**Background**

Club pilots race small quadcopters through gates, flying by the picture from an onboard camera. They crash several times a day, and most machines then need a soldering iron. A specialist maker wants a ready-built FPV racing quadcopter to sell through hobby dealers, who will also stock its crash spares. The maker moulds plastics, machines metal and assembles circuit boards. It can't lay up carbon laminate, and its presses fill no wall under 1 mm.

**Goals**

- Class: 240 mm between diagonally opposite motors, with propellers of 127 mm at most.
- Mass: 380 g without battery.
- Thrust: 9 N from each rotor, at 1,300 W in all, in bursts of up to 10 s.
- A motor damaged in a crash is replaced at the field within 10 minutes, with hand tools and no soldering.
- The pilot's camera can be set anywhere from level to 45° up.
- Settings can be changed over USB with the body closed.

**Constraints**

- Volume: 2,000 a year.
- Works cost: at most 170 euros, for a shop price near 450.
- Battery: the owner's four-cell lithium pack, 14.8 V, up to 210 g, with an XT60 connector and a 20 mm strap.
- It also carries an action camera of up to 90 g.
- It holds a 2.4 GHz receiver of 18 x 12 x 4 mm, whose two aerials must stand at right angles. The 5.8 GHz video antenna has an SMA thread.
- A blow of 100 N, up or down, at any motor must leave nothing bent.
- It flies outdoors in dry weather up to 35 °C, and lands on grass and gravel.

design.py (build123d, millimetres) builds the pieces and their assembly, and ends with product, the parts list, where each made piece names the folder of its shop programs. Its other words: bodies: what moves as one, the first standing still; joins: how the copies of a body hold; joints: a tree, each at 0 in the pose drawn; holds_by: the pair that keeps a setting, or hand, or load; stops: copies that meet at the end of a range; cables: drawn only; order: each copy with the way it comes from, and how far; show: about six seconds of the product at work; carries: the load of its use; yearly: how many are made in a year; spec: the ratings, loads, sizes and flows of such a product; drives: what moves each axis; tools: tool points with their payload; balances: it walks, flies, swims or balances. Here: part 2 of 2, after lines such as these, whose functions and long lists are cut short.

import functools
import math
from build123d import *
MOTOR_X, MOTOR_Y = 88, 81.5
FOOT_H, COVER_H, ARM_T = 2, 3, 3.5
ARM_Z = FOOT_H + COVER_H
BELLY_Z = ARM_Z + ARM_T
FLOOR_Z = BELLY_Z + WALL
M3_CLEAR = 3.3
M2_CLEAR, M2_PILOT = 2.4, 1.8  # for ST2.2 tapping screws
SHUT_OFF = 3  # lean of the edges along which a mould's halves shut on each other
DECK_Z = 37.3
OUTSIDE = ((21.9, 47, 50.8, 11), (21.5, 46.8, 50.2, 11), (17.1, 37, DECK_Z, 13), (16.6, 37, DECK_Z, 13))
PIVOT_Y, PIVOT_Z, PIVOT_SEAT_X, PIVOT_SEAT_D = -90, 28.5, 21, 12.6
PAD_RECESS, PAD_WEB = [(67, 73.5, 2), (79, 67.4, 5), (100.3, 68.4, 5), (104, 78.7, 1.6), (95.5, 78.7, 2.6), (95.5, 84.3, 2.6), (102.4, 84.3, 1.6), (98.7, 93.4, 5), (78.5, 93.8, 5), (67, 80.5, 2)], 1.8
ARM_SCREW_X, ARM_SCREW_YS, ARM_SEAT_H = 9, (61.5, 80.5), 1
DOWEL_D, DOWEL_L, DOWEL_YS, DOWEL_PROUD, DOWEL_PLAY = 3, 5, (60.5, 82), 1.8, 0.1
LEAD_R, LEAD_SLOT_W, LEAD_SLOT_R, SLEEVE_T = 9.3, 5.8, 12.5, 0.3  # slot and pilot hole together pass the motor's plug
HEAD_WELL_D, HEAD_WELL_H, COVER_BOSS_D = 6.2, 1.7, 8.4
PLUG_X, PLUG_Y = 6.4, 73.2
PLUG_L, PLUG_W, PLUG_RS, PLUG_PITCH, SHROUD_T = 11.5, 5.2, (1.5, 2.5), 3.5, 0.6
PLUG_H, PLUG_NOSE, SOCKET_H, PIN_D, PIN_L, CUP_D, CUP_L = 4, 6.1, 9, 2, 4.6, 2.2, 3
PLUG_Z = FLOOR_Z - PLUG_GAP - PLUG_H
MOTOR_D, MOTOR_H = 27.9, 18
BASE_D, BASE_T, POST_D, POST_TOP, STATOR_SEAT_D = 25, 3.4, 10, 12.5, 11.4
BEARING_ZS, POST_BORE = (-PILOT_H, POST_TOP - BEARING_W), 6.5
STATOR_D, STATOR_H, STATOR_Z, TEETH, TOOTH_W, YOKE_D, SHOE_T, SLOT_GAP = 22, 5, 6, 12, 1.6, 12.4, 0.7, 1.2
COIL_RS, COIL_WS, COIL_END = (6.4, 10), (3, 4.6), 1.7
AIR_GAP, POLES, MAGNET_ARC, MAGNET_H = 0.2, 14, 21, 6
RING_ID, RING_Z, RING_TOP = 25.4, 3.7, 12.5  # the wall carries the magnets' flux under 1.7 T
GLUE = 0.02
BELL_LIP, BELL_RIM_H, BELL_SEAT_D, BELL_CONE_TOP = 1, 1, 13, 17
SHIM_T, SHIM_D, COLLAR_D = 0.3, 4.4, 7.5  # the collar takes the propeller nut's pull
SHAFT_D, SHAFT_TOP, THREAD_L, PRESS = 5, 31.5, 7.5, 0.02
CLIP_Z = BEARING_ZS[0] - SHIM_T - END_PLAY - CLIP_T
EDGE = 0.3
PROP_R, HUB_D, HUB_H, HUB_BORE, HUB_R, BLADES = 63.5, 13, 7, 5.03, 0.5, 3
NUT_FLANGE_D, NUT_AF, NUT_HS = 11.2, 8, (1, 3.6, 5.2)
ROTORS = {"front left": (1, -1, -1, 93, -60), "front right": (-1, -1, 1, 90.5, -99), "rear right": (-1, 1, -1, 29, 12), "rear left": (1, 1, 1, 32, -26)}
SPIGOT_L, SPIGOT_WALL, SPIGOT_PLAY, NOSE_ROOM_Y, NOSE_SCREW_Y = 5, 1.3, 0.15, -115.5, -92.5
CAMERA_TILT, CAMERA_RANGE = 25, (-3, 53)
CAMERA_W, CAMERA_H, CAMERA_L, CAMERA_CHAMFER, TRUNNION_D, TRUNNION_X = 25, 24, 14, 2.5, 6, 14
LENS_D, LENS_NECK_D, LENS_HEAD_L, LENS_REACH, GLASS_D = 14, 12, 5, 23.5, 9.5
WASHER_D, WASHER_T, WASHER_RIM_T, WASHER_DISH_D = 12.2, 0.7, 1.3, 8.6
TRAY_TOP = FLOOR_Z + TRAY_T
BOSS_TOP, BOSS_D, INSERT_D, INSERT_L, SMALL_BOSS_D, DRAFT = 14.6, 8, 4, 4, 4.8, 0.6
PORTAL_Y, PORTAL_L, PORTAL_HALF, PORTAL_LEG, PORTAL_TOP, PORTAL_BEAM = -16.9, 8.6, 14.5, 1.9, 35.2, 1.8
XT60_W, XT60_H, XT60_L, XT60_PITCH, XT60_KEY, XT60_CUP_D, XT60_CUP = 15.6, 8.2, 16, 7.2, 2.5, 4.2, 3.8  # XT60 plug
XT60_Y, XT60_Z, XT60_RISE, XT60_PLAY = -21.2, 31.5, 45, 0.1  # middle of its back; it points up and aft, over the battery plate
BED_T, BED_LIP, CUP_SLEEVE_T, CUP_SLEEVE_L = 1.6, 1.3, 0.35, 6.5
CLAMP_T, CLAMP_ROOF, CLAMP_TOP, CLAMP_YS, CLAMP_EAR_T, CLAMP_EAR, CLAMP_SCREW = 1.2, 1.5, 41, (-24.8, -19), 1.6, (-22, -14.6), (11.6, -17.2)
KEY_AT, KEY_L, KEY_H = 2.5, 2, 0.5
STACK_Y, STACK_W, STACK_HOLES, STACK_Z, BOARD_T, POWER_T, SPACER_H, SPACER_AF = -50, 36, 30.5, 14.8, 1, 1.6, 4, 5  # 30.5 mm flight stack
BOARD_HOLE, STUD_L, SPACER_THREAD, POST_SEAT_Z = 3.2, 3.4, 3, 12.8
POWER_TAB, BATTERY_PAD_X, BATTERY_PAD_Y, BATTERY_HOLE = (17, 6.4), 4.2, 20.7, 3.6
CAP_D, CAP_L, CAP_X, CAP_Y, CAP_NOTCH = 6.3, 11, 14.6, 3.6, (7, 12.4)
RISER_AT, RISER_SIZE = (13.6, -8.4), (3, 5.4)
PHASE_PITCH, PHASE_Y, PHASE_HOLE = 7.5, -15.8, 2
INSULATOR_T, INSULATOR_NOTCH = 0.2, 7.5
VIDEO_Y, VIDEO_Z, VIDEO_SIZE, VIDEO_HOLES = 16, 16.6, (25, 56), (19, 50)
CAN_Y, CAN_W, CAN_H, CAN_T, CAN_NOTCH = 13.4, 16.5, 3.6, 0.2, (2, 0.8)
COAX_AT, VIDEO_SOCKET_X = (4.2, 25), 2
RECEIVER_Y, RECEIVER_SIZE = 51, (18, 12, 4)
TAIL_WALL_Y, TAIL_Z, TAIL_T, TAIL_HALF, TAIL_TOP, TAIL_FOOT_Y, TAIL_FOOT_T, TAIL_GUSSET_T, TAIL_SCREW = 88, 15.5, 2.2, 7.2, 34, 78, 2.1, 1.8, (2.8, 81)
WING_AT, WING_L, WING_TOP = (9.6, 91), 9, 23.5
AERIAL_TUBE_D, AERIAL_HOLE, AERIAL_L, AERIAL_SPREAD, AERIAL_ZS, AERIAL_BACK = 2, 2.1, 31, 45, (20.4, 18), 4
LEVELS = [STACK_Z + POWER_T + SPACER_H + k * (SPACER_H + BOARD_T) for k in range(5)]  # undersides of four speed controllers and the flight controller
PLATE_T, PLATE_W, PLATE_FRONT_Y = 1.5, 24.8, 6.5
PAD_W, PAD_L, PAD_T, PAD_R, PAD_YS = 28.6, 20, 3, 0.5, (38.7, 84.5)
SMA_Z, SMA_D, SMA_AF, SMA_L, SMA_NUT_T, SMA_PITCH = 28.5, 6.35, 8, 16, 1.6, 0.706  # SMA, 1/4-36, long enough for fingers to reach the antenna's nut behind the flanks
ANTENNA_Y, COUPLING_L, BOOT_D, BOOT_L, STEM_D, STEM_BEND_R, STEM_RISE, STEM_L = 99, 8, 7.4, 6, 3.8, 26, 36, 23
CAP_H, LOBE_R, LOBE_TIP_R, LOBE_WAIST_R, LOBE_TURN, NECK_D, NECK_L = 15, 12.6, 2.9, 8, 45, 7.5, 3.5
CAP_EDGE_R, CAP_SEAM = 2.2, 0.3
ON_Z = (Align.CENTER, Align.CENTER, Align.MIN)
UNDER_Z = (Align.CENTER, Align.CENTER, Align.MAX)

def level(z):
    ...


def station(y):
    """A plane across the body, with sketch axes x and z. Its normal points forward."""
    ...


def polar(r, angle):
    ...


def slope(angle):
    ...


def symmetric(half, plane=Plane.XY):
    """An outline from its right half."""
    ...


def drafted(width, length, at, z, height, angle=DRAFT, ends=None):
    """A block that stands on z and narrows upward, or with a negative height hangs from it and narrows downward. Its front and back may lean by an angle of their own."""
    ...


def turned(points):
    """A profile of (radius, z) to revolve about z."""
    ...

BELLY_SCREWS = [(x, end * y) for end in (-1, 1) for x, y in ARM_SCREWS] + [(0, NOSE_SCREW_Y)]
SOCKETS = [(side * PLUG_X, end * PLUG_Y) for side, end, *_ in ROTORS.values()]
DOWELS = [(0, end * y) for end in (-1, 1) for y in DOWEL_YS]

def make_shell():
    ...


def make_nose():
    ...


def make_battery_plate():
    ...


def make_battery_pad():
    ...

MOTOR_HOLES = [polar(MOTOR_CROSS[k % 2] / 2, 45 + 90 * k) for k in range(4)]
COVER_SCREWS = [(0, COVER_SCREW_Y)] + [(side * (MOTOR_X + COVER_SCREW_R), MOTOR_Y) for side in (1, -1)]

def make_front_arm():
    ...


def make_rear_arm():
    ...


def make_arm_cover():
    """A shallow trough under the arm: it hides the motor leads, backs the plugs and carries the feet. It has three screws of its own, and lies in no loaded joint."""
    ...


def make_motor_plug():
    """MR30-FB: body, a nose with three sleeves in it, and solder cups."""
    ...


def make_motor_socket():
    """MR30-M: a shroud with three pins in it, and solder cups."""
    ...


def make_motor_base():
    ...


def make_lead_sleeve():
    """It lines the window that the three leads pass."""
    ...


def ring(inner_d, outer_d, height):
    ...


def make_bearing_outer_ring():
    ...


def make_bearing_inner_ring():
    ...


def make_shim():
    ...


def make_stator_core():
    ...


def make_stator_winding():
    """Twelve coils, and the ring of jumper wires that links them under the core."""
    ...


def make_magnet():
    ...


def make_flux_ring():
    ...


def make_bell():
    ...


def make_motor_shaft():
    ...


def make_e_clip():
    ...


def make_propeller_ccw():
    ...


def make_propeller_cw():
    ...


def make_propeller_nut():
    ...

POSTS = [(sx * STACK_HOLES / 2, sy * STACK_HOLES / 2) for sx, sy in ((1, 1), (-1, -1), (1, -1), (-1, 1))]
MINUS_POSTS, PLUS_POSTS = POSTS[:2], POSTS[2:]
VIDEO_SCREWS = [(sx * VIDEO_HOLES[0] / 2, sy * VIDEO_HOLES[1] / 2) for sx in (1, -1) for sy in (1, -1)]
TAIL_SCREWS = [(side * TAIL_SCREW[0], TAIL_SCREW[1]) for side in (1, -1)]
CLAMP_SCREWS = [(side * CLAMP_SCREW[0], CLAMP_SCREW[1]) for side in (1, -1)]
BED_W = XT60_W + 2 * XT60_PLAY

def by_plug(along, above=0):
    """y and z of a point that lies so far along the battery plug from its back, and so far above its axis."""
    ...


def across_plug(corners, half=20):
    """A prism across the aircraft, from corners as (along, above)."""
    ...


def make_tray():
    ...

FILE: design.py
def make_battery_plug():
    """XT60 plug: shroud, two pins, two solder cups, and the groove that the clamp keys into. The chamfered side, at +x, is minus."""
    with BuildPart() as plug:
        with BuildSketch(station(0)) as section:
            Rectangle(XT60_W, XT60_H)
            chamfer(section.vertices().group_by(Axis.X)[-1], XT60_KEY)
        extrude(amount=-XT60_L)
        with BuildSketch(station(XT60_L)):
            add(section.sketch_local)
            offset(amount=-0.7, kind=Kind.INTERSECTION)
            with GridLocations(XT60_PITCH, 0, 2, 1):
                Circle(1.75, mode=Mode.SUBTRACT)
        extrude(amount=XT60_L / 2, mode=Mode.SUBTRACT)
        with BuildSketch(station(0)), GridLocations(XT60_PITCH, 0, 2, 1):
            Circle(XT60_CUP_D / 2)
        extrude(amount=XT60_CUP)
        with Locations((0, KEY_AT + KEY_L / 2, XT60_H / 2)):
            Box(XT60_W, KEY_L, KEY_H, align=UNDER_Z, mode=Mode.SUBTRACT)
    return plug.part


def make_cup_sleeve():
    return ring(XT60_CUP_D + 2 * GLUE, XT60_CUP_D + 2 * (GLUE + CUP_SLEEVE_T), CUP_SLEEVE_L)


def clamp_block():
    with BuildPart() as block:
        add(drafted(BED_W + 2 * CLAMP_T + 0.2, CLAMP_YS[1] - CLAMP_YS[0], (0, sum(CLAMP_YS) / 2), PORTAL_TOP, CLAMP_TOP - PORTAL_TOP, 1, ends=SHUT_OFF))
        add(across_plug([(-8, -8), (20, -8), (20, XT60_H / 2 + CLAMP_ROOF), (-8, XT60_H / 2 + CLAMP_ROOF)]), mode=Mode.INTERSECT)
    return block.part


def clamp_bridge():
    """The room that the battery plug takes under the clamp."""
    with BuildPart() as room:
        add(across_plug([(-8, -12), (20, -12), (20, XT60_H / 2), (-8, XT60_H / 2)]))
        add(drafted(BED_W + 0.2, 30, (0, PORTAL_Y), PORTAL_TOP - 1, 8, 0.7), mode=Mode.INTERSECT)
    return room.part


def make_plug_clamp():
    top, root = XT60_H / 2, KEY_AT + 0.05
    with BuildPart() as clamp:
        add(clamp_block())
        with BuildSketch(level(PORTAL_TOP)):
            with Locations((0, sum(CLAMP_EAR) / 2)):
                RectangleRounded(2 * CLAMP_SCREW[0] + SMALL_BOSS_D, CLAMP_EAR[1] - CLAMP_EAR[0], 2)
            with Locations(*CLAMP_SCREWS):
                Circle(M2_CLEAR / 2, mode=Mode.SUBTRACT)
        extrude(amount=CLAMP_EAR_T)
        add(clamp_bridge(), mode=Mode.SUBTRACT)
        # key that takes the pull; its aft flank is upright, so that it drops into the groove
        add(across_plug([(root, top - KEY_H), (root + KEY_L - KEY_H - 0.1, top - KEY_H), (root + KEY_L - 0.1, top), (root, top)], XT60_W / 4))
    return clamp.part


def aerial_plane(side):
    """Where an aerial passes its wing of the tail piece; the normal points along it, aft and across."""
    x, y = polar(1, 90 + side * AERIAL_SPREAD)
    return Plane((side * WING_AT[0], WING_AT[1], AERIAL_ZS[side < 0]), x_dir=(0, 0, 1), z_dir=(x, y, 0))


def sma_hole():
    with BuildSketch(station(TAIL_WALL_Y)) as sketch, Locations((0, SMA_Z)):
        Circle(SMA_D / 2 + 0.1)
    return sketch.sketch


def tail_blank():
    """A pylon of channel section for the antenna, with a swept wing at each side."""
    height, length = TAIL_TOP - TAIL_Z, TAIL_WALL_Y - TAIL_FOOT_Y
    with BuildPart() as tail:
        for side in (1, -1):
            add(drafted(TAIL_GUSSET_T, length, (side * (TAIL_HALF - TAIL_GUSSET_T / 2), TAIL_WALL_Y - length / 2), TAIL_Z, height))
        with BuildSketch(Plane.YZ):
            Polygon((TAIL_FOOT_Y - 1, TAIL_Z + TAIL_FOOT_T), (TAIL_WALL_Y - 3, TAIL_TOP + 1), (TAIL_FOOT_Y - 1, TAIL_TOP + 1), align=None)
        extrude(amount=TAIL_HALF, both=True, mode=Mode.SUBTRACT)
        add(drafted(2 * TAIL_HALF, TAIL_T + 2 * (SMA_Z - TAIL_Z) * slope(DRAFT), (0, TAIL_WALL_Y), TAIL_Z, height))
        add(drafted(2 * TAIL_HALF, length, (0, TAIL_WALL_Y - length / 2), TAIL_Z, TAIL_FOOT_T))
        for side in (1, -1):
            with BuildSketch(level(TAIL_Z)), Locations((side * WING_AT[0], WING_AT[1])):
                Rectangle(WING_L, TAIL_T, rotation=side * AERIAL_SPREAD)
            extrude(amount=WING_TOP - TAIL_Z, taper=DRAFT)
        with Locations(*[(x, y, TAIL_Z) for x, y in TAIL_SCREWS]):
            Cylinder(M2_CLEAR / 2, TAIL_FOOT_T, align=ON_Z, mode=Mode.SUBTRACT)
        extrude(sma_hole(), TAIL_T, both=True, mode=Mode.SUBTRACT)
    return tail.part


def make_tail_piece():
    with BuildPart() as tail:
        add(tail_blank())
        with Locations(aerial_plane(1), aerial_plane(-1)):
            Cylinder(AERIAL_HOLE / 2, 2 * TAIL_T, mode=Mode.SUBTRACT)
    return tail.part


def make_aerial():
    """The receiver's quarter-wave whisker in its guide tube."""
    with BuildPart() as aerial:
        Cylinder(AERIAL_TUBE_D / 2, AERIAL_L, align=ON_Z)
        chamfer(aerial.edges().filter_by(GeomType.CIRCLE), EDGE)
    return aerial.part


def hexagon(across, height, z=0):
    with BuildPart() as part:
        with BuildSketch(level(z)):
            RegularPolygon(across / 2, 6, major_radius=False)
        extrude(amount=height)
    return part.part


def make_sma_socket():
    with BuildPart() as socket:
        add(hexagon(SMA_AF, 2, -2))
        Cylinder(SMA_D / 2, SMA_L, align=ON_Z)
        Cylinder(1.6, 6, align=UNDER_Z)
    return socket.part


def make_sma_nut():
    with BuildPart() as nut:
        add(hexagon(SMA_AF, SMA_NUT_T))
        Cylinder(SMA_D / 2, SMA_NUT_T, align=ON_Z, mode=Mode.SUBTRACT)
    return nut.part


def make_antenna():
    """Circular-polarised antenna: SMA coupling, boot, bent coaxial stem and four-lobed cap."""
    with BuildPart() as antenna:
        with BuildSketch(station(0)):
            RegularPolygon(SMA_AF / 2, 6, major_radius=False)
        extrude(amount=-COUPLING_L)
        with BuildSketch(station(COUPLING_L)):
            Circle(BOOT_D / 2)
        extrude(amount=-BOOT_L)
        chamfer(antenna.edges().group_by(Axis.Y)[-1], 1)
        with BuildLine(Plane.YZ) as stem:
            bend = JernArc((COUPLING_L + BOOT_L, 0), (1, 0), STEM_BEND_R, STEM_RISE)
            PolarLine(bend @ 1, STEM_L, STEM_RISE)
        with BuildSketch(station(COUPLING_L + BOOT_L)):
            Circle(STEM_D / 2)
        sweep(path=stem.line)
        top = Plane(stem.line.vertices().sort_by(Axis.Y)[-1], x_dir=(1, 0, 0), z_dir=(0, *polar(1, STEM_RISE)))
        with BuildSketch(top) as lobes:
            with BuildLine():
                for k in range(4):
                    at = LOBE_TURN + 90 * k
                    tips = [Vector(polar(LOBE_R, a)) + Vector(polar(LOBE_TIP_R, a + turn)) for a, turn in ((at, -68), (at, 0), (at, 68), (at + 90, -68))]
                    ThreePointArc(*tips[:3])
                    ThreePointArc(tips[2], polar(LOBE_WAIST_R, at + 45), tips[3])
            make_face()
        cap = extrude(amount=CAP_H, mode=Mode.PRIVATE)
        add(cap.fillet(CAP_EDGE_R, cap.edges().filter_by(top)))
        with BuildSketch(top.offset((CAP_H - CAP_SEAM) / 2)):  # seam between the cap's halves
            Circle(2 * LOBE_R)
            add(offset(lobes.sketch_local, -CAP_SEAM, mode=Mode.PRIVATE), mode=Mode.SUBTRACT)
        extrude(amount=CAP_SEAM, mode=Mode.SUBTRACT)
        with Locations(top):
            Cone(STEM_D / 2 + 0.6, NECK_D / 2, NECK_L, align=UNDER_Z)
        with BuildSketch(station(0)):
            Circle(SMA_D / 2)
        extrude(amount=-(TAIL_WALL_Y - TAIL_T / 2 + SMA_L - ANTENNA_Y), mode=Mode.SUBTRACT)
    return antenna.part


# ================================================================ Camera
def make_camera():
    with BuildPart() as camera:
        Box(CAMERA_W, CAMERA_L, CAMERA_H)
        chamfer(camera.edges().filter_by(Axis.X), CAMERA_CHAMFER)
        Cylinder(TRUNNION_D / 2, 2 * TRUNNION_X, rotation=(0, 90, 0))
        with Locations(Plane.XZ):
            Cylinder(LENS_D / 2, CAMERA_L / 2 + 4, align=ON_Z)
            Cylinder(LENS_NECK_D / 2, LENS_REACH - 1, align=ON_Z)
            with Locations((0, 0, LENS_REACH)):
                Cylinder(LENS_D / 2, LENS_HEAD_L, align=UNDER_Z)
        chamfer(camera.edges().group_by(Axis.Y)[0], 0.4)
        with Locations(Plane.XZ.offset(LENS_REACH)):
            Cylinder(GLASS_D / 2, 2, align=UNDER_Z, mode=Mode.SUBTRACT)
        with Locations((TRUNNION_X, 0, 0), (-TRUNNION_X, 0, 0)):
            Cylinder(3 / 2, 10, rotation=(0, 90, 0), mode=Mode.SUBTRACT)
    return camera.part


def make_lens_glass():
    with BuildPart() as glass:
        with BuildSketch(Plane.XZ):
            with BuildLine():
                Polyline((0, 0), (0, -2), (GLASS_D / 2, -2), (GLASS_D / 2, -1))
                TangentArc((0, 0), (GLASS_D / 2, -1), tangent=(1, 0))
            make_face()
        revolve(axis=Axis.Z)
    return glass.part


def make_pivot_washer():
    rim, dish = WASHER_D / 2, WASHER_DISH_D / 2
    with BuildPart() as washer:
        revolve(turned([(M3_CLEAR / 2, 0), (rim, 0), (rim, WASHER_RIM_T - EDGE), (rim - EDGE, WASHER_RIM_T), (dish + 0.6, WASHER_RIM_T), (dish, WASHER_T), (M3_CLEAR / 2, WASHER_T)]), Axis.Z)
    return washer.part


# ================================================================ Boards
def stack_outline(kind="plain"):
    half, corner = STACK_W / 2, (STACK_W - STACK_HOLES) / 2
    with BuildSketch() as sketch:
        RectangleRounded(STACK_W, STACK_W, corner)
        if kind == "power":  # tab for the battery leads
            with Locations((0, half)):
                RectangleRounded(POWER_TAB[0], 2 * POWER_TAB[1], 2)
            fillet([v for v in sketch.vertices() if abs(v.Y - half) < 0.01 and abs(v.X) < POWER_TAB[0] / 2 + 0.01], 1)
        if kind == "speed":  # notch that the capacitor lies in
            with Locations((half, CAP_Y)):
                RectangleRounded(2 * CAP_NOTCH[0], CAP_NOTCH[1], 0.5, mode=Mode.SUBTRACT)
    return sketch.sketch


def video_outline():
    with BuildSketch() as sketch:
        RectangleRounded(*VIDEO_SIZE, 2)
    return sketch.sketch


def board(outline, thickness, holes):
    with BuildPart() as pcb:
        extrude(outline, thickness)
        for d, places in holes:
            with Locations(*places):
                Cylinder(d / 2, thickness, align=ON_Z, mode=Mode.SUBTRACT)
    return pcb.part


BATTERY_PADS = [(s * BATTERY_PAD_X, BATTERY_PAD_Y) for s in (-1, 1)]  # plus, minus
PHASE_PADS = [(k * PHASE_PITCH, PHASE_Y) for k in (-1, 0, 1)]


def make_power_board():
    return board(stack_outline("power"), POWER_T, [(BOARD_HOLE, POSTS), (BATTERY_HOLE, BATTERY_PADS)])


def make_speed_controller():
    return board(stack_outline("speed"), BOARD_T, [(BOARD_HOLE, POSTS), (PHASE_HOLE, PHASE_PADS)])


def make_flight_controller():
    return board(stack_outline(), BOARD_T, [(BOARD_HOLE, POSTS)])


def make_video_unit():
    return board(video_outline(), BOARD_T, [(M2_CLEAR, VIDEO_SCREWS)])


def make_shield_can():
    """It covers the transmitter; the antenna's track leaves through a notch."""
    with BuildPart() as can:
        Box(CAN_W, CAN_W, CAN_H, align=ON_Z)
        Box(CAN_W - 2 * CAN_T, CAN_W - 2 * CAN_T, CAN_H - CAN_T, align=ON_Z, mode=Mode.SUBTRACT)
        with Locations((COAX_AT[0], CAN_W / 2)):
            Box(CAN_NOTCH[0], 1, CAN_NOTCH[1], align=ON_Z, mode=Mode.SUBTRACT)
    return can.part


CROSS_OUT, CROSS_IN = STACK_W / 2, STACK_W / 2 - INSULATOR_NOTCH
INSULATOR_EDGE = [(CROSS_IN, -CROSS_OUT, 1), (CROSS_IN, -CROSS_IN, 1), (CROSS_OUT, -CROSS_IN, 1), (CROSS_OUT, CROSS_IN, 1), (CROSS_IN, CROSS_IN, 1), (CROSS_IN, CROSS_OUT, 1)]


def make_insulator():
    with BuildPart() as sheet:
        extrude(symmetric(INSULATOR_EDGE), INSULATOR_T)
    return sheet.part


def make_spacer():
    with BuildPart() as spacer:
        with BuildSketch():
            RegularPolygon(SPACER_AF / 2, 6, major_radius=False, rotation=30)
        extrude(amount=SPACER_H)
        Cylinder(3 / 2, SPACER_H + STUD_L, align=ON_Z)
        chamfer(spacer.edges().group_by(Axis.Z)[-1], EDGE)
        Cylinder(3 / 2, SPACER_THREAD, align=ON_Z, mode=Mode.SUBTRACT)
    return spacer.part


def make_capacitor():
    """It lies in the board's notch, with its leads on the board's top."""
    with BuildPart() as capacitor:
        Cylinder(CAP_D / 2, CAP_L, rotation=(90, 0, 0))
        fillet(capacitor.edges().filter_by(GeomType.CIRCLE), 0.5)
        with Locations((0, -CAP_L / 2, BOARD_T / 2)), GridLocations(2.5, 0, 2, 1):
            Box(0.5, 2.4, 0.5, align=(Align.CENTER, Align.MAX, Align.MIN))
    return capacitor.part


def make_riser():
    with BuildPart() as riser:
        Box(*RISER_SIZE, SPACER_H, align=ON_Z)
    return riser.part


def make_receiver():
    with BuildPart() as receiver:
        Box(*RECEIVER_SIZE, align=ON_Z)
        fillet(receiver.edges().group_by(Axis.Z)[-1], 1)
    return receiver.part


# ================================================================ Standard parts
def button_screw(length):
    with BuildPart() as screw:
        with BuildSketch(Plane.XZ):
            with BuildLine():
                Polyline((1.15, 1.65), (0, 1.65), (0, -length), (1.15, -length), (1.5, 0.35 - length), (1.5, 0), (2.85, 0), (2.85, 0.25))
                RadiusArc((2.85, 0.25), (1.15, 1.65), -3.2)
            make_face()
        revolve(axis=Axis.Z)
        add(hexagon(2, 1.1, 0.55), mode=Mode.SUBTRACT)
    return screw.part


def tapping_screw(length):
    with BuildPart() as screw:
        revolve(turned([(0, -length), (0.2, -length), (1.1, 1.76 - length), (1.1, 0), (2.1, 0), (2.1, 1.05), (1.4, 1.8), (0, 1.8)]), Axis.Z)
        with Locations((0, 0, 1.8)), PolarLocations(0, 2, angular_range=180):
            Box(2, 0.5, 1, align=UNDER_Z, mode=Mode.SUBTRACT)
    return screw.part


def make_stack_nut():
    with BuildPart() as nut:
        add(hexagon(5.5, 2.4))
        Cylinder(3 / 2, 2.4, align=ON_Z, mode=Mode.SUBTRACT)
    return nut.part


def make_dowel():
    with BuildPart() as dowel:
        Cylinder(DOWEL_D / 2, DOWEL_L, align=ON_Z)
        chamfer(dowel.edges().filter_by(GeomType.CIRCLE), EDGE)
    return dowel.part


def make_insert():
    with BuildPart() as insert:
        Cylinder(INSERT_D / 2, INSERT_L, align=UNDER_Z)
        Cylinder(3 / 2, INSERT_L, align=UNDER_Z, mode=Mode.SUBTRACT)
    return insert.part


# ================================================================ Assembly
if __name__ == "__main__":
    FLIP = Rot(180, 0, 0)
    ends = [Rot(0, 0, 180), Rot(0, 0, 0)]  # front, rear
    motors = [Pos(side * MOTOR_X, end * MOTOR_Y, BELLY_Z) for side, end, *_ in ROTORS.values()]
    bases = [m * Rot(0, 0, 0 if side * end > 0 else 90) for m, (side, end, *_) in zip(motors, ROTORS.values())]
    bells = [m * Rot(0, 0, rotor[4]) for m, rotor in zip(motors, ROTORS.values())]
    props = [m * Pos(0, 0, MOTOR_H) * Rot(0, 0, rotor[3]) for m, rotor in zip(motors, ROTORS.values())]
    tilted = Pos(0, PIVOT_Y, PIVOT_Z) * Rot(-CAMERA_TILT, 0, 0)
    flanks = [Pos(side * PIVOT_SEAT_X, PIVOT_Y, PIVOT_Z) * Rot(0, side * 90, 0) for side in (1, -1)]
    stack = Pos(0, STACK_Y, 0)
    controllers = [stack * Pos(0, 0, z) * Rot(0, 0, 180 * (k % 2 == 0)) for k, z in enumerate(LEVELS[:4])]  # from the bottom, every other one turned about
    battery = Pos(0, XT60_Y, XT60_Z) * Rot(XT60_RISE, 0, 0)
    plugs = [Pos(x, y) * Rot(0, 0, 180 * (x < 0)) for x, y in SOCKETS]
    tail = Pos(0, TAIL_WALL_Y - TAIL_T / 2, SMA_Z) * Rot(-90, 0, 0)

    cover, pad, plug, socket, insert = make_arm_cover(), make_battery_pad(), make_motor_plug(), make_motor_socket(), make_insert()
    base, outer_ring, inner_ring, core, winding = make_motor_base(), make_bearing_outer_ring(), make_bearing_inner_ring(), make_stator_core(), make_stator_winding()
    bell, flux_ring, magnet, shaft, shim, clip = make_bell(), make_flux_ring(), make_magnet(), make_motor_shaft(), make_shim(), make_e_clip()
    prop_cw, prop_ccw, prop_nut, washer = make_propeller_cw(), make_propeller_ccw(), make_propeller_nut(), make_pivot_washer()
    controller, capacitor, riser, spacer, stack_nut = make_speed_controller(), make_capacitor(), make_riser(), make_spacer(), make_stack_nut()
    m3x4, m3x5, m3x6, m3x8, m3x10, m3x12 = (button_screw(length) for length in (4, 5, 6, 8, 10, 12))
    tapping, sleeve, cup_sleeve, dowel, aerial = tapping_screw(6.5), make_lead_sleeve(), make_cup_sleeve(), make_dowel(), make_aerial()

    assembly = Compound(children=[
        Location() * make_shell(),  # Shell-1
        Location() * make_nose(),  # Nose-1
        Location() * make_tray(),  # Tray-1
        Location() * make_tail_piece(),  # Tail piece-1
        Pos(0, 0, DECK_Z) * make_battery_plate(),  # Battery plate-1
        *[Pos(0, y, DECK_Z + PLATE_T) * pad for y in PAD_YS],  # Battery pad
        ends[0] * Pos(0, 0, ARM_Z) * make_front_arm(),  # Front arm-1
        ends[1] * Pos(0, 0, ARM_Z) * make_rear_arm(),  # Rear arm-1
        *[end * Pos(0, 0, FOOT_H) * cover for end in ends],  # Arm cover
        *[end * Pos(x, y, FOOT_H + HEAD_WELL_H) * FLIP * m3x4 for end in ends for x, y in COVER_SCREWS],  # Cover screw
        *[Pos(x, y, BELLY_Z + DOWEL_PROUD - DOWEL_L) * dowel for x, y in DOWELS],  # Dowel
        *[p * Pos(0, 0, PLUG_Z) * plug for p in plugs],  # Motor plug
        *[p * Pos(0, 0, FLOOR_Z) * socket for p in plugs],  # Motor socket
        *[Pos(x, y, FLOOR_Z) * FLIP * insert for x, y in BELLY_SCREWS],  # Insert
        *[Pos(x, y, ARM_Z + ARM_SEAT_H) * FLIP * m3x8 for x, y in BELLY_SCREWS[:-1]],  # Belly screw
        Pos(0, NOSE_SCREW_Y, ARM_Z) * FLIP * m3x10,  # Nose screw-1
        *[b * base for b in bases],  # Motor base
        *[m * Rot(0, 0, 180 * (side > 0)) * sleeve for m, (side, *_) in zip(motors, ROTORS.values())],  # Lead sleeve
        *[b * Pos(x, y, -PAD_WEB) * FLIP * m3x5 for b in bases for x, y in MOTOR_HOLES],  # Motor screw
        *[m * Pos(0, 0, z) * outer_ring for m in motors for z in BEARING_ZS],  # Bearing outer ring
        *[m * Pos(0, 0, z) * inner_ring for m in motors for z in BEARING_ZS],  # Bearing inner ring
        *[m * Pos(0, 0, STATOR_Z) * core for m in motors],  # Stator core
        *[m * Pos(0, 0, STATOR_Z) * winding for m in motors],  # Stator winding
        *[b * bell for b in bells],  # Bell
        *[b * flux_ring for b in bells],  # Flux ring
        *[b * Rot(0, 0, 360 * k / POLES - MAGNET_ARC / 2) * Pos(0, 0, RING_TOP - BELL_LIP - MAGNET_H) * magnet for b in bells for k in range(POLES)],  # Magnet
        *[m * shaft for m in motors],  # Motor shaft
        *[m * Pos(0, 0, z) * shim for m in motors for z in (BEARING_ZS[0] - SHIM_T, POST_TOP)],  # Shim
        *[m * Pos(0, 0, CLIP_Z) * clip for m in motors],  # Shaft clip
        *[p * prop_cw for p in props[0::2]],  # Propeller CW
        *[p * prop_ccw for p in props[1::2]],  # Propeller CCW
        *[p * Pos(0, 0, HUB_H) * prop_nut for p in props],  # Propeller nut
        tilted * make_camera(),  # Camera-1
        tilted * Pos(0, -LENS_REACH, 0) * Rot(90, 0, 0) * make_lens_glass(),  # Lens glass-1
        *[f * washer for f in flanks],  # Pivot washer
        *[f * Pos(0, 0, WASHER_T) * m3x12 for f in flanks],  # Pivot screw
        stack * Pos(0, 0, STACK_Z - INSULATOR_T) * make_insulator(),  # Insulator-1
        stack * Pos(0, 0, STACK_Z) * make_power_board(),  # Power board-1
        *[c * controller for c in controllers],  # Speed controller
        *[c * Pos(CAP_X, CAP_Y, BOARD_T / 2) * capacitor for c in controllers],  # Capacitor
        stack * Pos(0, 0, LEVELS[4]) * make_flight_controller(),  # Flight controller-1
        *[stack * Rot(0, 0, 180 * (k % 2)) * Pos(*RISER_AT, z - SPACER_H) * riser for k, z in enumerate(LEVELS)],  # Riser
        *[stack * Pos(x, y, z - SPACER_H) * spacer for z in LEVELS for x, y in POSTS],  # Spacer
        *[stack * Pos(x, y, LEVELS[4] + BOARD_T) * Rot(0, 0, 30) * stack_nut for x, y in POSTS],  # Stack nut
        *[stack * Pos(x, y, POST_SEAT_Z) * FLIP * m3x6 for x, y in MINUS_POSTS],  # Stack screw
        *[stack * Pos(x, y, STACK_Z) * FLIP * m3x4 for x, y in PLUS_POSTS],  # Post screw
        battery * make_battery_plug(),  # Battery plug-1
        *[battery * Pos(s * XT60_PITCH / 2, 0, 0) * Rot(90, 0, 0) * cup_sleeve for s in (1, -1)],  # Cup sleeve
        Location() * make_plug_clamp(),  # Plug clamp-1
        *[Pos(x, y, PORTAL_TOP + CLAMP_EAR_T) * tapping for x, y in CLAMP_SCREWS],  # Clamp screw
        Pos(0, VIDEO_Y, VIDEO_Z) * make_video_unit(),  # Video unit-1
        Pos(0, VIDEO_Y + CAN_Y, VIDEO_Z + BOARD_T) * make_shield_can(),  # Shield can-1
        *[Pos(x, VIDEO_Y + y, VIDEO_Z + BOARD_T) * tapping for x, y in VIDEO_SCREWS],  # Board screw
        *[Pos(x, y, TAIL_Z + TAIL_FOOT_T) * tapping for x, y in TAIL_SCREWS],  # Tail screw
        Pos(0, RECEIVER_Y, TRAY_TOP) * make_receiver(),  # Receiver-1
        *[aerial_plane(side).offset(-AERIAL_BACK).location * aerial for side in (1, -1)],  # Aerial
        tail * make_sma_socket(),  # SMA socket-1
        tail * Pos(0, 0, TAIL_T) * make_sma_nut(),  # SMA nut-1
        Pos(0, ANTENNA_Y, SMA_Z) * make_antenna(),  # Antenna-1
    ])

# ================================================================ Product
UP, DOWN, AFT, FORE = [0, 0, 1], [0, 0, -1], [0, 1, 0], [0, -1, 0]
PHASE_WIRE, BATTERY_WIRE, SIGNAL_WIRE, COAX_D, AERIAL_D = 1.8, 4.2, 0.7, 1.2, 0.8  # silicone wire of 20, 12 and 30 AWG
FC_SOCKET_X, SOCKET_AXIS, DROP_X, DROP_Y = 8.2, 1.5, 10.2, -28.3
SOCKET_PITCH, DROP_TWIST = 1, (180, 180, 120, 60)  # JST SH; the flight controller's rear sockets have pin 1 at +x, so that their leads take a half twist on the way down
LEAD_SPLAY, LEAD_LANE_Y = 35, 70.2  # the motor leads leave their cups sideways at this angle, and close up into one lane
PLUG_AXIS = [0, *polar(1, XT60_RISE)]
ARMS = ("Front arm", "Rear arm")


def copies(name, count, group=0):
    return [f"{name}-{group * count + k + 1}" for k in range(count)]


def put(names, way=None, travel=20):
    return {"put": names, "from": way, "travel": travel} if way else {"put": names}


def unit(*parts):
    length = math.hypot(*parts)
    return [p / length for p in parts]

def cable(d, finish, *points):
    return {"d": d, "finish": finish, "through": [list(p) if len(p) == 3 else ["frame", *p] for p in points]}


def ribbon(count, *points, twist=()):
    """A signal lead, wired pin to pin: cores side by side, ground and supply first, spread to the plugs' pitch at its ends.
    Ground lies at -x, but where the row is turned about the vertical: twist gives the angles at its first points."""
    def beside(n, place):
        *body, (x, y, z), way = points[n] if len(points[n]) == 3 else ("frame", *points[n])
        u, v = polar(place * (SOCKET_PITCH if n in (0, len(points) - 1) else SIGNAL_WIRE), twist[n] if n < len(twist) else 0)
        return (*body, [x + u, y + v, z], way)
    colours = ["black", "red", "yellow", "white", "white"]
    return [cable(SIGNAL_WIRE, f"{colours[k]} rubber", *[beside(n, k - (count - 1) / 2) for n in range(len(points))]) for k in range(count)]


def rotor_copies(k):
    prop = f"Propeller {'CCW' if k % 2 else 'CW'}-{k // 2 + 1}"
    return [f"{name}-{k + 1}" for name in ("Bell", "Flux ring", "Motor shaft", "Shaft clip", "Propeller nut")] + [prop] + copies("Magnet", POLES, k) + copies("Bearing inner ring", 2, k) + copies("Shim", 2, k)


def motor_joins(k):
    n = k + 1
    return [[f"Stator core-{n}", f"Motor base-{n}", "glue"], [f"Flux ring-{n}", f"Bell-{n}", "glue"], [f"Motor shaft-{n}", f"Bell-{n}", "press"], [f"Shaft clip-{n}", f"Motor shaft-{n}", "snap"],
            *[[name, f"Flux ring-{n}", "glue"] for name in copies("Magnet", POLES, k)], *[[name, f"Motor base-{n}", "press"] for name in copies("Bearing outer ring", 2, k)],
            [f"Lead sleeve-{n}", f"Motor base-{n}", "glue"],
            [f"Motor plug-{n}", f"{ARMS[k // 2]}-1", "glue"], [f"Motor socket-{n}", "Tray-1", "glue"],  # epoxy, which also pots the plug's cups
            *[[name, f"Motor base-{n}", "glue"] for name in copies("Motor screw", 4, k)]]  # removable thread lock


def motor_steps(k):
    """The finished bell is balanced to grade G6.3, with a dab of epoxy putty inside its rim, before it goes onto the stator."""
    n = k + 1
    low, high = zip(copies("Bearing outer ring", 2, k), copies("Bearing inner ring", 2, k))
    shims = copies("Shim", 2, k)
    return {"group": f"motor {n}", "steps": [
        put([f"Motor base-{n}"]), put([f"Lead sleeve-{n}"], DOWN, 5), put(list(low), DOWN, 6), put(list(high), UP, 6), put([f"Stator core-{n}", f"Stator winding-{n}"], UP, 12), put([shims[1]], UP, 4),
        {"group": f"bell {n}", "steps": [put([f"Bell-{n}"]), put([f"Motor shaft-{n}"], DOWN, 24), put([f"Flux ring-{n}"], DOWN, 18), put(copies("Magnet", POLES, k), DOWN, 16)]},
        put([f"@bell {n}"], UP, 20), put([shims[0]], DOWN, 4), put([f"Shaft clip-{n}"], [-1, 0, 0], 18)]}


def arm_steps(end, name):
    """Each motor comes with its plug on its leads: the plug goes down through the pad's keyhole and up into its window, and the cover closes over the leads last."""
    pair = (2 * end, 2 * end + 1)
    return {"group": name.lower(), "steps": [
        put([f"{name}-1"]), put(copies("Dowel", 2, end), UP, 8),
        *[step for k in pair for step in (motor_steps(k), put([f"@motor {k + 1}"], UP, 12), put(copies("Motor screw", 4, k), DOWN, 12))],
        put(copies("Motor plug", 2, end), DOWN, 14), put([f"Arm cover-{end + 1}"], DOWN, 8), put(copies("Cover screw", 3, end), DOWN, 8)]}


def stack_steps():
    steps = [put(["Power board-1"]), put(["Riser-1"], UP, 6), put(["Insulator-1"], DOWN, 4), put(copies("Spacer", 4), UP, 8), put(copies("Post screw", 2), DOWN, 8)]
    for k in range(1, 5):
        steps += [{"group": f"controller {k}", "steps": [put([f"Speed controller-{k}"]), put([f"Capacitor-{k}"], UP, 8), put([f"Riser-{k + 1}"], UP, 6)]},
                  put([f"@controller {k}"], UP, 10), put(copies("Spacer", 4, k), UP, 8)]
    return {"group": "stack", "steps": steps + [put(["Flight controller-1"], UP, 8), put(copies("Stack nut", 4), UP, 6)]}


def motor_leads(side, end):
    """From the plug's cups along the trough under the arm, and up through the pad to the windings."""
    z, bend, rise_x = PLUG_Z - CUP_L + PHASE_WIRE / 2 - 0.2, 3 * PHASE_WIRE, MOTOR_X - LEAD_R
    out, across = polar(1, LEAD_SPLAY)
    leads = []
    for k in (-1, 0, 1):
        cup_x, off = PLUG_X + k * PLUG_PITCH, k * PHASE_WIRE
        lane_x = cup_x + (PLUG_Y - LEAD_LANE_Y - off) / slope(LEAD_SPLAY) + 3
        leads.append(cable(PHASE_WIRE, "black rubber", ([side * cup_x, end * PLUG_Y, z], [side * out, -end * across, 0]), ([side * lane_x, end * (LEAD_LANE_Y + off), z], [side, 0, 0]),
                           ([side * 45, end * (74.5 + off), z], unit(side, end * 0.25, 0)), ([side * (rise_x - bend), end * (MOTOR_Y + off), z], [side, 0, 0]),
                           ([side * rise_x, end * (MOTOR_Y + off), z + bend], UP), ([side * rise_x, end * (MOTOR_Y + off), BELLY_Z + STATOR_Z - COIL_END], UP)))
    return leads


def phase_wires(side, end):
    """From a speed controller's pads to the cups of its socket. The rear ones pass under the battery plug and over the video unit."""
    z = LEVELS[(2 if side > 0 else 0) + (end < 0)] + BOARD_T + PHASE_WIRE / 2
    pad_y, edge_y, top, bend, wires = STACK_Y - end * PHASE_Y, STACK_Y + end * STACK_W / 2, FLOOR_Z + SOCKET_H + CUP_L - 1, 3 * PHASE_WIRE, []
    for k in (-1, 0, 1):
        pad_x, pin_x = k * PHASE_PITCH, side * PLUG_X + k * PLUG_PITCH
        if end < 0:
            run = [pin_x - pad_x, -PLUG_Y - pad_y, 0]
            way = [([pad_x, pad_y, z], unit(*run)), ([pad_x + run[0] * (edge_y - pad_y) / run[1], edge_y, z], unit(*run))] + [([pin_x, -PLUG_Y, z - bend], DOWN)] * (side > 0)
        else:
            low = min(z, 24.4)
            way = [([pad_x, pad_y, z], AFT), ([pad_x, edge_y, z], AFT), ([pad_x, PORTAL_Y - 2, low], AFT), ([pin_x, VIDEO_Y - 10, low + 2 * (side > 0)], AFT),
                   ([pin_x, PLUG_Y - 4 * bend, top + bend], AFT), ([pin_x, PLUG_Y - bend, top + bend], AFT)]
        wires.append(cable(PHASE_WIRE, "black rubber", *way, ([pin_x, end * PLUG_Y, top], DOWN)))
    return wires


def aerial_lead(side):
    """Screened from the receiver to the tail piece."""
    root = aerial_plane(side).offset(-AERIAL_BACK)
    return cable(AERIAL_D, "grey rubber", ([side * 7, RECEIVER_Y + 4, RECEIVER_TOP], unit(side * 0.4, 1, 0.8)), ([side * 12.3, PLUG_Y - 5, 21.6], AFT), ([side * 12.3, PLUG_Y + 4, 21.6], AFT),
                 (list(root.origin), list(root.z_dir)))


def signal_drop(side):
    """From a rear socket of the flight controller, down behind the stack and through the portal."""
    z = LEVELS[4] + BOARD_T + SOCKET_AXIS
    top, foot = z - 4.6, 24
    return [([side * FC_SOCKET_X, STACK_Y + STACK_W / 2 - 0.5, z], AFT), *[([side * DROP_X, DROP_Y, top + (foot - top) * k / 3], DOWN) for k in range(4)], ([side * DROP_X, DROP_Y + 4.5, 19.5], AFT)]


BLACK_PLASTIC, CARBON, BLACK_STEEL, BLACK_ANODISED, BLACK_PAINT = "#262626 plastic", "#303032 plastic", "blackened steel", "#1e1e20 anodised aluminium", "#1e1e20 paint"
BEARING = "shielded ball bearing MR83ZZ 3x8x3"
STATOR = "wound brushless motor stator 2205, 12 teeth, 2300 rpm/V, 16.8 V 30 A"
CAMERA = "FPV camera 650 TVL with M12 lens and two M3 brass inserts, 12 V 0.8 W"
RECEIVER_TOP = TRAY_TOP + RECEIVER_SIZE[2]
CAMERA_BACK = polar(1, -CAMERA_TILT)


def thread(male, d, pitch, start, end):
    return {"male": male, "d": d, "pitch": pitch, "from": start, "to": end}


product = {
    "name": "FPV racing quadcopter, 240 mm, with a monocoque shell",
    "yearly": 2000,
    "balances": True,
    "pieces": {
        "Shell": {"folder": "shell", "material": "PA6-GF30", "finish": CARBON},
        "Nose": {"folder": "nose", "material": "PA6", "finish": BLACK_PLASTIC},
        "Tray": {"folder": "tray", "material": "PA6-GF30", "finish": BLACK_PLASTIC},
        "Tail piece": {"folder": "tail_piece", "material": "PA6-GF30", "finish": BLACK_PLASTIC},
        "Plug clamp": {"folder": "plug_clamp", "material": "PA6-GF30", "finish": BLACK_PLASTIC},
        "Battery plate": {"folder": "battery_plate", "material": "phenolic laminate", "finish": CARBON},
        "Battery pad": {"folder": "battery_pad", "material": "foam", "finish": "#343434 rubber"},
        "Front arm": {"folder": "front_arm", "material": "aluminium 7075-T6", "finish": "#303032 anodised aluminium"},
        "Rear arm": {"folder": "rear_arm", "material": "aluminium 7075-T6", "finish": "#303032 anodised aluminium"},
        "Arm cover": {"folder": "arm_cover", "material": "PA6", "finish": BLACK_PLASTIC},
        "Motor base": {"folder": "motor_base", "material": "aluminium 6061-T6", "finish": BLACK_ANODISED},
        "Bell": {"folder": "bell", "material": "aluminium 6061-T6", "finish": BLACK_ANODISED},
        "Flux ring": {"folder": "flux_ring", "material": "mild steel S235", "finish": BLACK_PAINT},
        "Motor shaft": {"folder": "motor_shaft", "material": "stainless steel 420", "finish": BLACK_STEEL},
        "Propeller CW": {"folder": "propeller_cw", "material": "PC", "finish": "#96dc1e plastic"},
        "Propeller CCW": {"folder": "propeller_ccw", "material": "PC", "finish": "#96dc1e plastic"},
        "Pivot washer": {"folder": "pivot_washer", "material": "aluminium 6061-T6", "finish": BLACK_ANODISED},
        "Insulator": {"folder": "insulator", "material": "PC", "finish": BLACK_PLASTIC},
        "Power board": {"folder": "power_board", "material": "FR4", "finish": BLACK_PLASTIC},
        "Speed controller": {"folder": "speed_controller", "material": "FR4", "finish": BLACK_PLASTIC},
        "Flight controller": {"folder": "flight_controller", "material": "FR4", "finish": BLACK_PLASTIC},
        "Video unit": {"folder": "video_unit", "material": "FR4", "finish": BLACK_PLASTIC},
        "Stator core": {"bought": STATOR, "material": "electrical steel M270-35A", "finish": "#4a5450 paint", "grams": 6},
        "Stator winding": {"bought": STATOR, "material": "copper", "finish": "copper", "grams": 3.6},
        "Lead sleeve": {"bought": "adhesive-lined heat-shrink sleeve 6.4 mm, 125 C", "material": "rubber", "finish": "black rubber", "grams": 0.03},
        "Magnet": {"bought": "neodymium arc magnet N52SH, 25.4 x 22.4 x 6, 21 degrees", "finish": "nickel", "grams": 0.29},
        "Bearing outer ring": {"bought": BEARING, "material": "bearing steel 100Cr6", "finish": "steel", "grams": 0.45},
        "Bearing inner ring": {"bought": BEARING, "material": "bearing steel 100Cr6", "finish": "steel", "grams": 0.2},
        "Shim": {"bought": "brass shim washer 3 x 4.4 x 0.3", "material": "brass C260", "finish": "brass", "grams": 0.02},
        "Shaft clip": {"bought": "DIN6799 2.3"},
        "Propeller nut": {"bought": "flanged nylon-insert nut M5, low, aluminium", "material": "aluminium 7075-T6", "finish": BLACK_ANODISED, "grams": 0.55,
                          "threads": [thread(False, SHAFT_D, 0.8, [0, 0, 0], [0, 0, NUT_HS[2]])]},
        "Camera": {"bought": CAMERA, "material": "ABS", "finish": BLACK_PLASTIC, "grams": 11.5,
                   "threads": [thread(False, 3, 0.5, [s * TRUNNION_X, 0, 0], [s * (TRUNNION_X - 5), 0, 0]) for s in (1, -1)]},
        "Lens glass": {"bought": CAMERA, "material": "glass", "finish": "#3c2440 plastic", "grams": 0.3},
        "Antenna": {"bought": "circular-polarised antenna 5.8 GHz with SMA plug", "material": "ABS", "finish": BLACK_PLASTIC, "grams": 9,
                    "threads": [thread(False, SMA_D, SMA_PITCH, [0, 0, 0], [0, TAIL_WALL_Y - TAIL_T / 2 + SMA_L - ANTENNA_Y, 0])]},
        "SMA socket": {"bought": "SMA bulkhead socket 50 ohm, 16 mm thread, with U.FL pigtail", "material": "brass C360", "finish": "brass", "grams": 3.6,
                       "threads": [thread(True, SMA_D, SMA_PITCH, [0, 0, 0], [0, 0, SMA_L])]},
        "SMA nut": {"bought": "SMA panel nut 1/4-36", "material": "brass C360", "finish": "brass", "grams": 0.3, "threads": [thread(False, SMA_D, SMA_PITCH, [0, 0, 0], [0, 0, SMA_NUT_T])]},
        "Battery plug": {"bought": "XT60 battery connector, two poles, keyed, 60 A, 180 A in bursts", "material": "PA6", "finish": "#f0aa1e plastic", "grams": 3.4},
        "Motor plug": {"bought": "MR30-FB three-pole connector plug, keyed, 15 A, 30 A in bursts", "material": "PA6", "finish": "#f0aa1e plastic", "grams": 1},
        "Motor socket": {"bought": "MR30-M three-pole connector socket, keyed, 15 A, 30 A in bursts", "material": "PA6", "finish": "#f0aa1e plastic", "grams": 1},
        "Receiver": {"bought": "2.4 GHz radio control receiver with failsafe, 5 V 0.2 W", "finish": BLACK_PLASTIC, "grams": 1.6},
        "Aerial": {"bought": "2.4 GHz receiver antenna, quarter-wave whisker in a 2 mm guide tube, with coaxial lead", "material": "PA6", "finish": BLACK_PLASTIC, "grams": 0.2},
        "Shield can": {"bought": "RF shield can 16.5 x 16.5 x 3.6", "material": "nickel silver", "finish": "nickel", "grams": 0.85},
        "Cup sleeve": {"bought": "adhesive-lined heat-shrink sleeve 6.4 mm, 125 C", "material": "rubber", "finish": "black rubber", "grams": 0.04},
        "Capacitor": {"bought": "electrolytic capacitor 100uF 35V, 6.3 x 11", "finish": "#28323c plastic", "grams": 0.5},
        "Riser": {"bought": "spring-contact board-to-board connector, 2 x 5, 1 mm pitch, 4 mm high", "finish": BLACK_PLASTIC, "grams": 0.12},
        "Spacer": {"bought": "brass hexagon spacer M3 x 4, male-female", "material": "brass C360", "finish": "brass", "grams": 0.72,
                   "threads": [thread(False, 3, 0.5, [0, 0, 0], [0, 0, SPACER_THREAD]), thread(True, 3, 0.5, [0, 0, SPACER_H], [0, 0, SPACER_H + STUD_L])]},
        "Stack nut": {"bought": "nylon hexagon nut M3", "material": "PA6", "finish": BLACK_PLASTIC, "grams": 0.05, "threads": [thread(False, 3, 0.5, [0, 0, 0], [0, 0, 2.4])]},
        "Insert": {"bought": "INSERT M3x4"},
        "Dowel": {"bought": "ISO2338 3x5"},
        "Belly screw": {"bought": "ISO7380 M3x8", "finish": BLACK_STEEL},
        "Nose screw": {"bought": "ISO7380 M3x10", "finish": BLACK_STEEL},
        "Motor screw": {"bought": "ISO7380 M3x5", "finish": BLACK_STEEL},
        "Cover screw": {"bought": "ISO7380 M3x4", "finish": BLACK_STEEL},
        "Pivot screw": {"bought": "ISO7380 M3x12", "finish": BLACK_STEEL},
        "Stack screw": {"bought": "ISO7380 M3x6"},
        "Post screw": {"bought": "ISO7380 M3x4"},
        "Clamp screw": {"bought": "TAPPING 2.2x6.5", "finish": BLACK_STEEL},
        "Board screw": {"bought": "TAPPING 2.2x6.5", "finish": BLACK_STEEL},
        "Tail screw": {"bought": "TAPPING 2.2x6.5", "finish": BLACK_STEEL},
    },
    "bodies": {"frame": ["Shell-1"], **{f"{name} rotor": rotor_copies(k) for k, name in enumerate(ROTORS)}, "camera": ["Camera-1", "Lens glass-1", *copies("Pivot screw", 2)]},
    "joins": [
        *[join for k in range(4) for join in motor_joins(k)],
        *[[name, "Tray-1", "press"] for name in copies("Insert", len(BELLY_SCREWS))],  # set hot, by their knurls
        *[[name, f"Insert-{k + 1}", "glue"] for k, name in enumerate([*copies("Belly screw", 8), "Nose screw-1"])],  # removable thread lock
        *[[name, f"{arm}-1", "glue"] for end, arm in enumerate(ARMS) for name in copies("Cover screw", 3, end)],  # removable thread lock
        *[[name, f"{arm}-1", "press"] for end, arm in enumerate(ARMS) for name in copies("Dowel", 2, end)],
        *[[name, "Battery plug-1", "glue"] for name in copies("Cup sleeve", 2)], *[[name, "Tail piece-1", "glue"] for name in copies("Aerial", 2)],
        ["Shield can-1", "Video unit-1", "solder"],
        *[[name, "Camera-1", "glue"] for name in copies("Pivot screw", 2)],  # a locking patch on the thread, which can be loosened to set the tilt
        ["SMA nut-1", "SMA socket-1", "glue"],  # removable thread lock
        *[[name, "Power board-1", "solder"] for name in copies("Spacer", 4)],
        *[[f"Capacitor-{k}", f"Speed controller-{k}", "solder"] for k in range(1, 5)],
        *[[f"Riser-{k + 1}", under, "solder"] for k, under in enumerate(["Power board-1", *copies("Speed controller", 4)])],
        ["Lens glass-1", "Camera-1", "glue"],
        ["Insulator-1", "Power board-1", "glue"], ["Receiver-1", "Tray-1", "glue"], ["Battery plate-1", "Shell-1", "glue"],  # double-sided tape
        *[[name, "Battery plate-1", "glue"] for name in copies("Battery pad", 2)],  # self-adhesive backing
    ],
    "joints": [
        *[{"name": f"{name} rotor", "type": "hinge", "on": "frame", "moves": f"{name} rotor", "at": [side * MOTOR_X, end * MOTOR_Y, BELLY_Z + STATOR_Z], "axis": UP} for name, (side, end, *_) in ROTORS.items()],
        {"name": "camera tilt", "type": "hinge", "on": "frame", "moves": "camera", "at": [0, PIVOT_Y, PIVOT_Z], "axis": [-1, 0, 0],
         "range": [a - CAMERA_TILT for a in CAMERA_RANGE], "holds_by": ["Camera-1", "Tray-1"]},
    ],
    "stops": [{"joint": "camera tilt", "at": a - CAMERA_TILT, "between": ["Camera-1", other]} for a, other in zip(CAMERA_RANGE, ("Nose-1", "Shell-1"))],
    # 4.15 mN m/A: 22 A at full throttle, 30 A in a burst; 26,000 rpm under the propeller
    "drives": [{"joint": f"{name} rotor", "by": [f"Stator winding-{k + 1}", f"Flux ring-{k + 1}"], "rated": 0.09, "peak": 0.125, "speed": 156000, "brake": False} for k, name in enumerate(ROTORS)],
    "tools": [{"on": "Battery pad-1", "at": [0, PAD_YS[0], DECK_Z + PLATE_T + PAD_T], "payload_kg": 0.21}, {"on": "Shell-1", "at": [0, -77, OUTSIDE[0][2]], "payload_kg": 0.09}],
    # Rails
    #   VBAT  14.8 V (16.8 V full), 88 A at full throttle, 120 A in a burst: the owner's four-cell pack, XT60 plug, two 12 AWG leads, power board with shunt and surge clamp, brass posts, four speed controllers
    #   +5V   1 A from a step-down converter on the power board: risers, flight controller, and from it receiver and video unit
    #   +12V  0.1 A from a second converter on the power board: risers, flight controller, camera
    #   Gates 12 V, 20 mA from a regulator on each speed controller: its gate driver
    #   +3V3  a regulator on each speed controller (from its gate supply), on the flight controller and on the video unit (from +5V)
    # Loads and inputs
    #   Motors    30 A each: own speed controller, three phase wires, socket and plug, three leads under the arm. Back-EMF stands for an encoder, and shorted phases for a brake
    #   Gyro      on the flight controller, whose four throttle lines go down the risers
    #   Camera    three-core cable to the flight controller; its signal goes on through the five-core cable to the video unit, then by the pigtail to the antenna
    #   Buzzer    on the video unit
    #   Receiver  its two aerials stand out of the tail at right angles to each other
    #   Pack      no fuse, as on all such racers: the flight controller reads its volts and amps, and warns by buzzer and display
    #   Stop      the radio's arming switch or a lost signal: receiver, four-core cable, flight controller, throttle lines low. Pulling the XT60 plug cuts all power
    "cables": [
        *[cable(BATTERY_WIRE, finish, *[([math.copysign(XT60_PITCH / 2, x), *by_plug(-back)], [-part for part in PLUG_AXIS]) for back in (XT60_CUP, CUP_SLEEVE_L)], ([x, STACK_Y + y, STACK_Z + POWER_T], DOWN))
          for (x, y), finish in zip(BATTERY_PADS, ("red rubber", "black rubber"))],
        *[wire for side, end, *_ in ROTORS.values() for wire in phase_wires(side, end) + motor_leads(side, end)],
        *ribbon(3, ([0, STACK_Y - STACK_W / 2 + 0.5, LEVELS[4] + BOARD_T + SOCKET_AXIS], FORE), ([0, -PLUG_Y - 2.5, LEVELS[4] - 5], DOWN), ([0, -PLUG_Y - 2.5, PIVOT_Z], DOWN),
                ("camera", [0, PIVOT_Y + CAMERA_BACK[0] * CAMERA_L / 2, PIVOT_Z + CAMERA_BACK[1] * CAMERA_L / 2], [0, -CAMERA_BACK[0], -CAMERA_BACK[1]])),
        *ribbon(5, *signal_drop(1), ([VIDEO_SOCKET_X, VIDEO_Y - VIDEO_SIZE[1] / 2 + 0.5, VIDEO_Z + BOARD_T + SOCKET_AXIS], unit(-0.3, 1, 0)), twist=DROP_TWIST),
        *ribbon(4, *signal_drop(-1), ([-DROP_X, VIDEO_Y - VIDEO_HOLES[1] / 2, 20.4], AFT), ([-DROP_X, VIDEO_Y + VIDEO_HOLES[1] / 2, 20.4], AFT), ([-6, RECEIVER_Y - 3, RECEIVER_TOP], DOWN), twist=DROP_TWIST),
        cable(COAX_D, "grey rubber", ([COAX_AT[0], VIDEO_Y + COAX_AT[1], VIDEO_Z + BOARD_T + 1.8], AFT), ([0, PLUG_Y - 8, 23.5], unit(0, 1, 0.4)), ([0, TAIL_WALL_Y - TAIL_T / 2 - 6, SMA_Z], AFT)),
        aerial_lead(1), aerial_lead(-1),
    ],
    "order": [
        put(["Shell-1"]),
        {"group": "tray", "steps": [
            put(["Tray-1"]), put(copies("Insert", len(BELLY_SCREWS)), DOWN, 6), put(copies("Motor socket", 4), DOWN, 14),
            {"group": "video unit", "steps": [put(["Video unit-1"]), put(["Shield can-1"], UP, 6)]}, put(["@video unit"], UP, 24), put(copies("Board screw", 4), UP, 8),
            stack_steps(), put(["@stack"], UP, 40), put(copies("Stack screw", 2), DOWN, 10),
            {"group": "battery plug", "steps": [put(["Battery plug-1"]), put(copies("Cup sleeve", 2), [-part for part in PLUG_AXIS], 8)]},
            put(["@battery plug"], UP, 22), put(["Plug clamp-1"], UP, 12), put(copies("Clamp screw", 2), UP, 10),
            put(["Receiver-1"], UP, 10),
            put(["Tail piece-1"], UP, 10), put(copies("Tail screw", 2), UP, 22), {"put": ["SMA socket-1"], "path": [[0, -SMA_L - 1, 0], [0, 0, 15]]}, put(["SMA nut-1"], AFT, 18),
            *[put([f"Aerial-{k + 1}"], list(aerial_plane(side).z_dir), 8) for k, side in enumerate((1, -1))],
            put(["Camera-1", "Lens glass-1"], UP, 30)]},
        put(["@tray"], FORE, 230),
        put(["Pivot washer-1"], [1, 0, 0], 5), put(["Pivot screw-1"], [1, 0, 0], 16), put(["Pivot washer-2"], [-1, 0, 0], 5), put(["Pivot screw-2"], [-1, 0, 0], 16),
        put(["Nose-1"], FORE, 30), put(["Nose screw-1"], DOWN, 14),
        put(["Battery plate-1"], UP, 10), put(copies("Battery pad", 2), UP, 10),
        *[step for end, name in enumerate(ARMS) for step in (arm_steps(end, name), put([f"@{name.lower()}"], DOWN, 40), put(copies("Belly screw", 4, end), DOWN, 14))],
        put(["Antenna-1"], AFT, 20),
        put(copies("Propeller CW", 2) + copies("Propeller CCW", 2), UP, 20), put(copies("Propeller nut", 4), UP, 10),
    ],
    "show": [
        {"move": {"camera tilt": -20}, "seconds": 0.7},
        {"move": {"camera tilt": 22}, "seconds": 1},
        {"move": {f"{name} rotor": 360 * rotor[2] for name, rotor in ROTORS.items()}, "seconds": 1.3},
        {"move": {f"{name} rotor": 2880 * rotor[2] for name, rotor in ROTORS.items()}, "seconds": 3, "steady": True},
        {"move": {"camera tilt": 0}, "seconds": 0.6},
    ],
    "carries": [{"on": copies("Battery pad", 2), "newtons": 12}],  # a 210 g pack at full thrust
    "spec": {"grams": 380, "volts": 14.8, "watts": 1300, "loads": [{"on": f"Motor base-{k + 1}", "newtons": 9, "way": UP} for k in range(4)]},
}
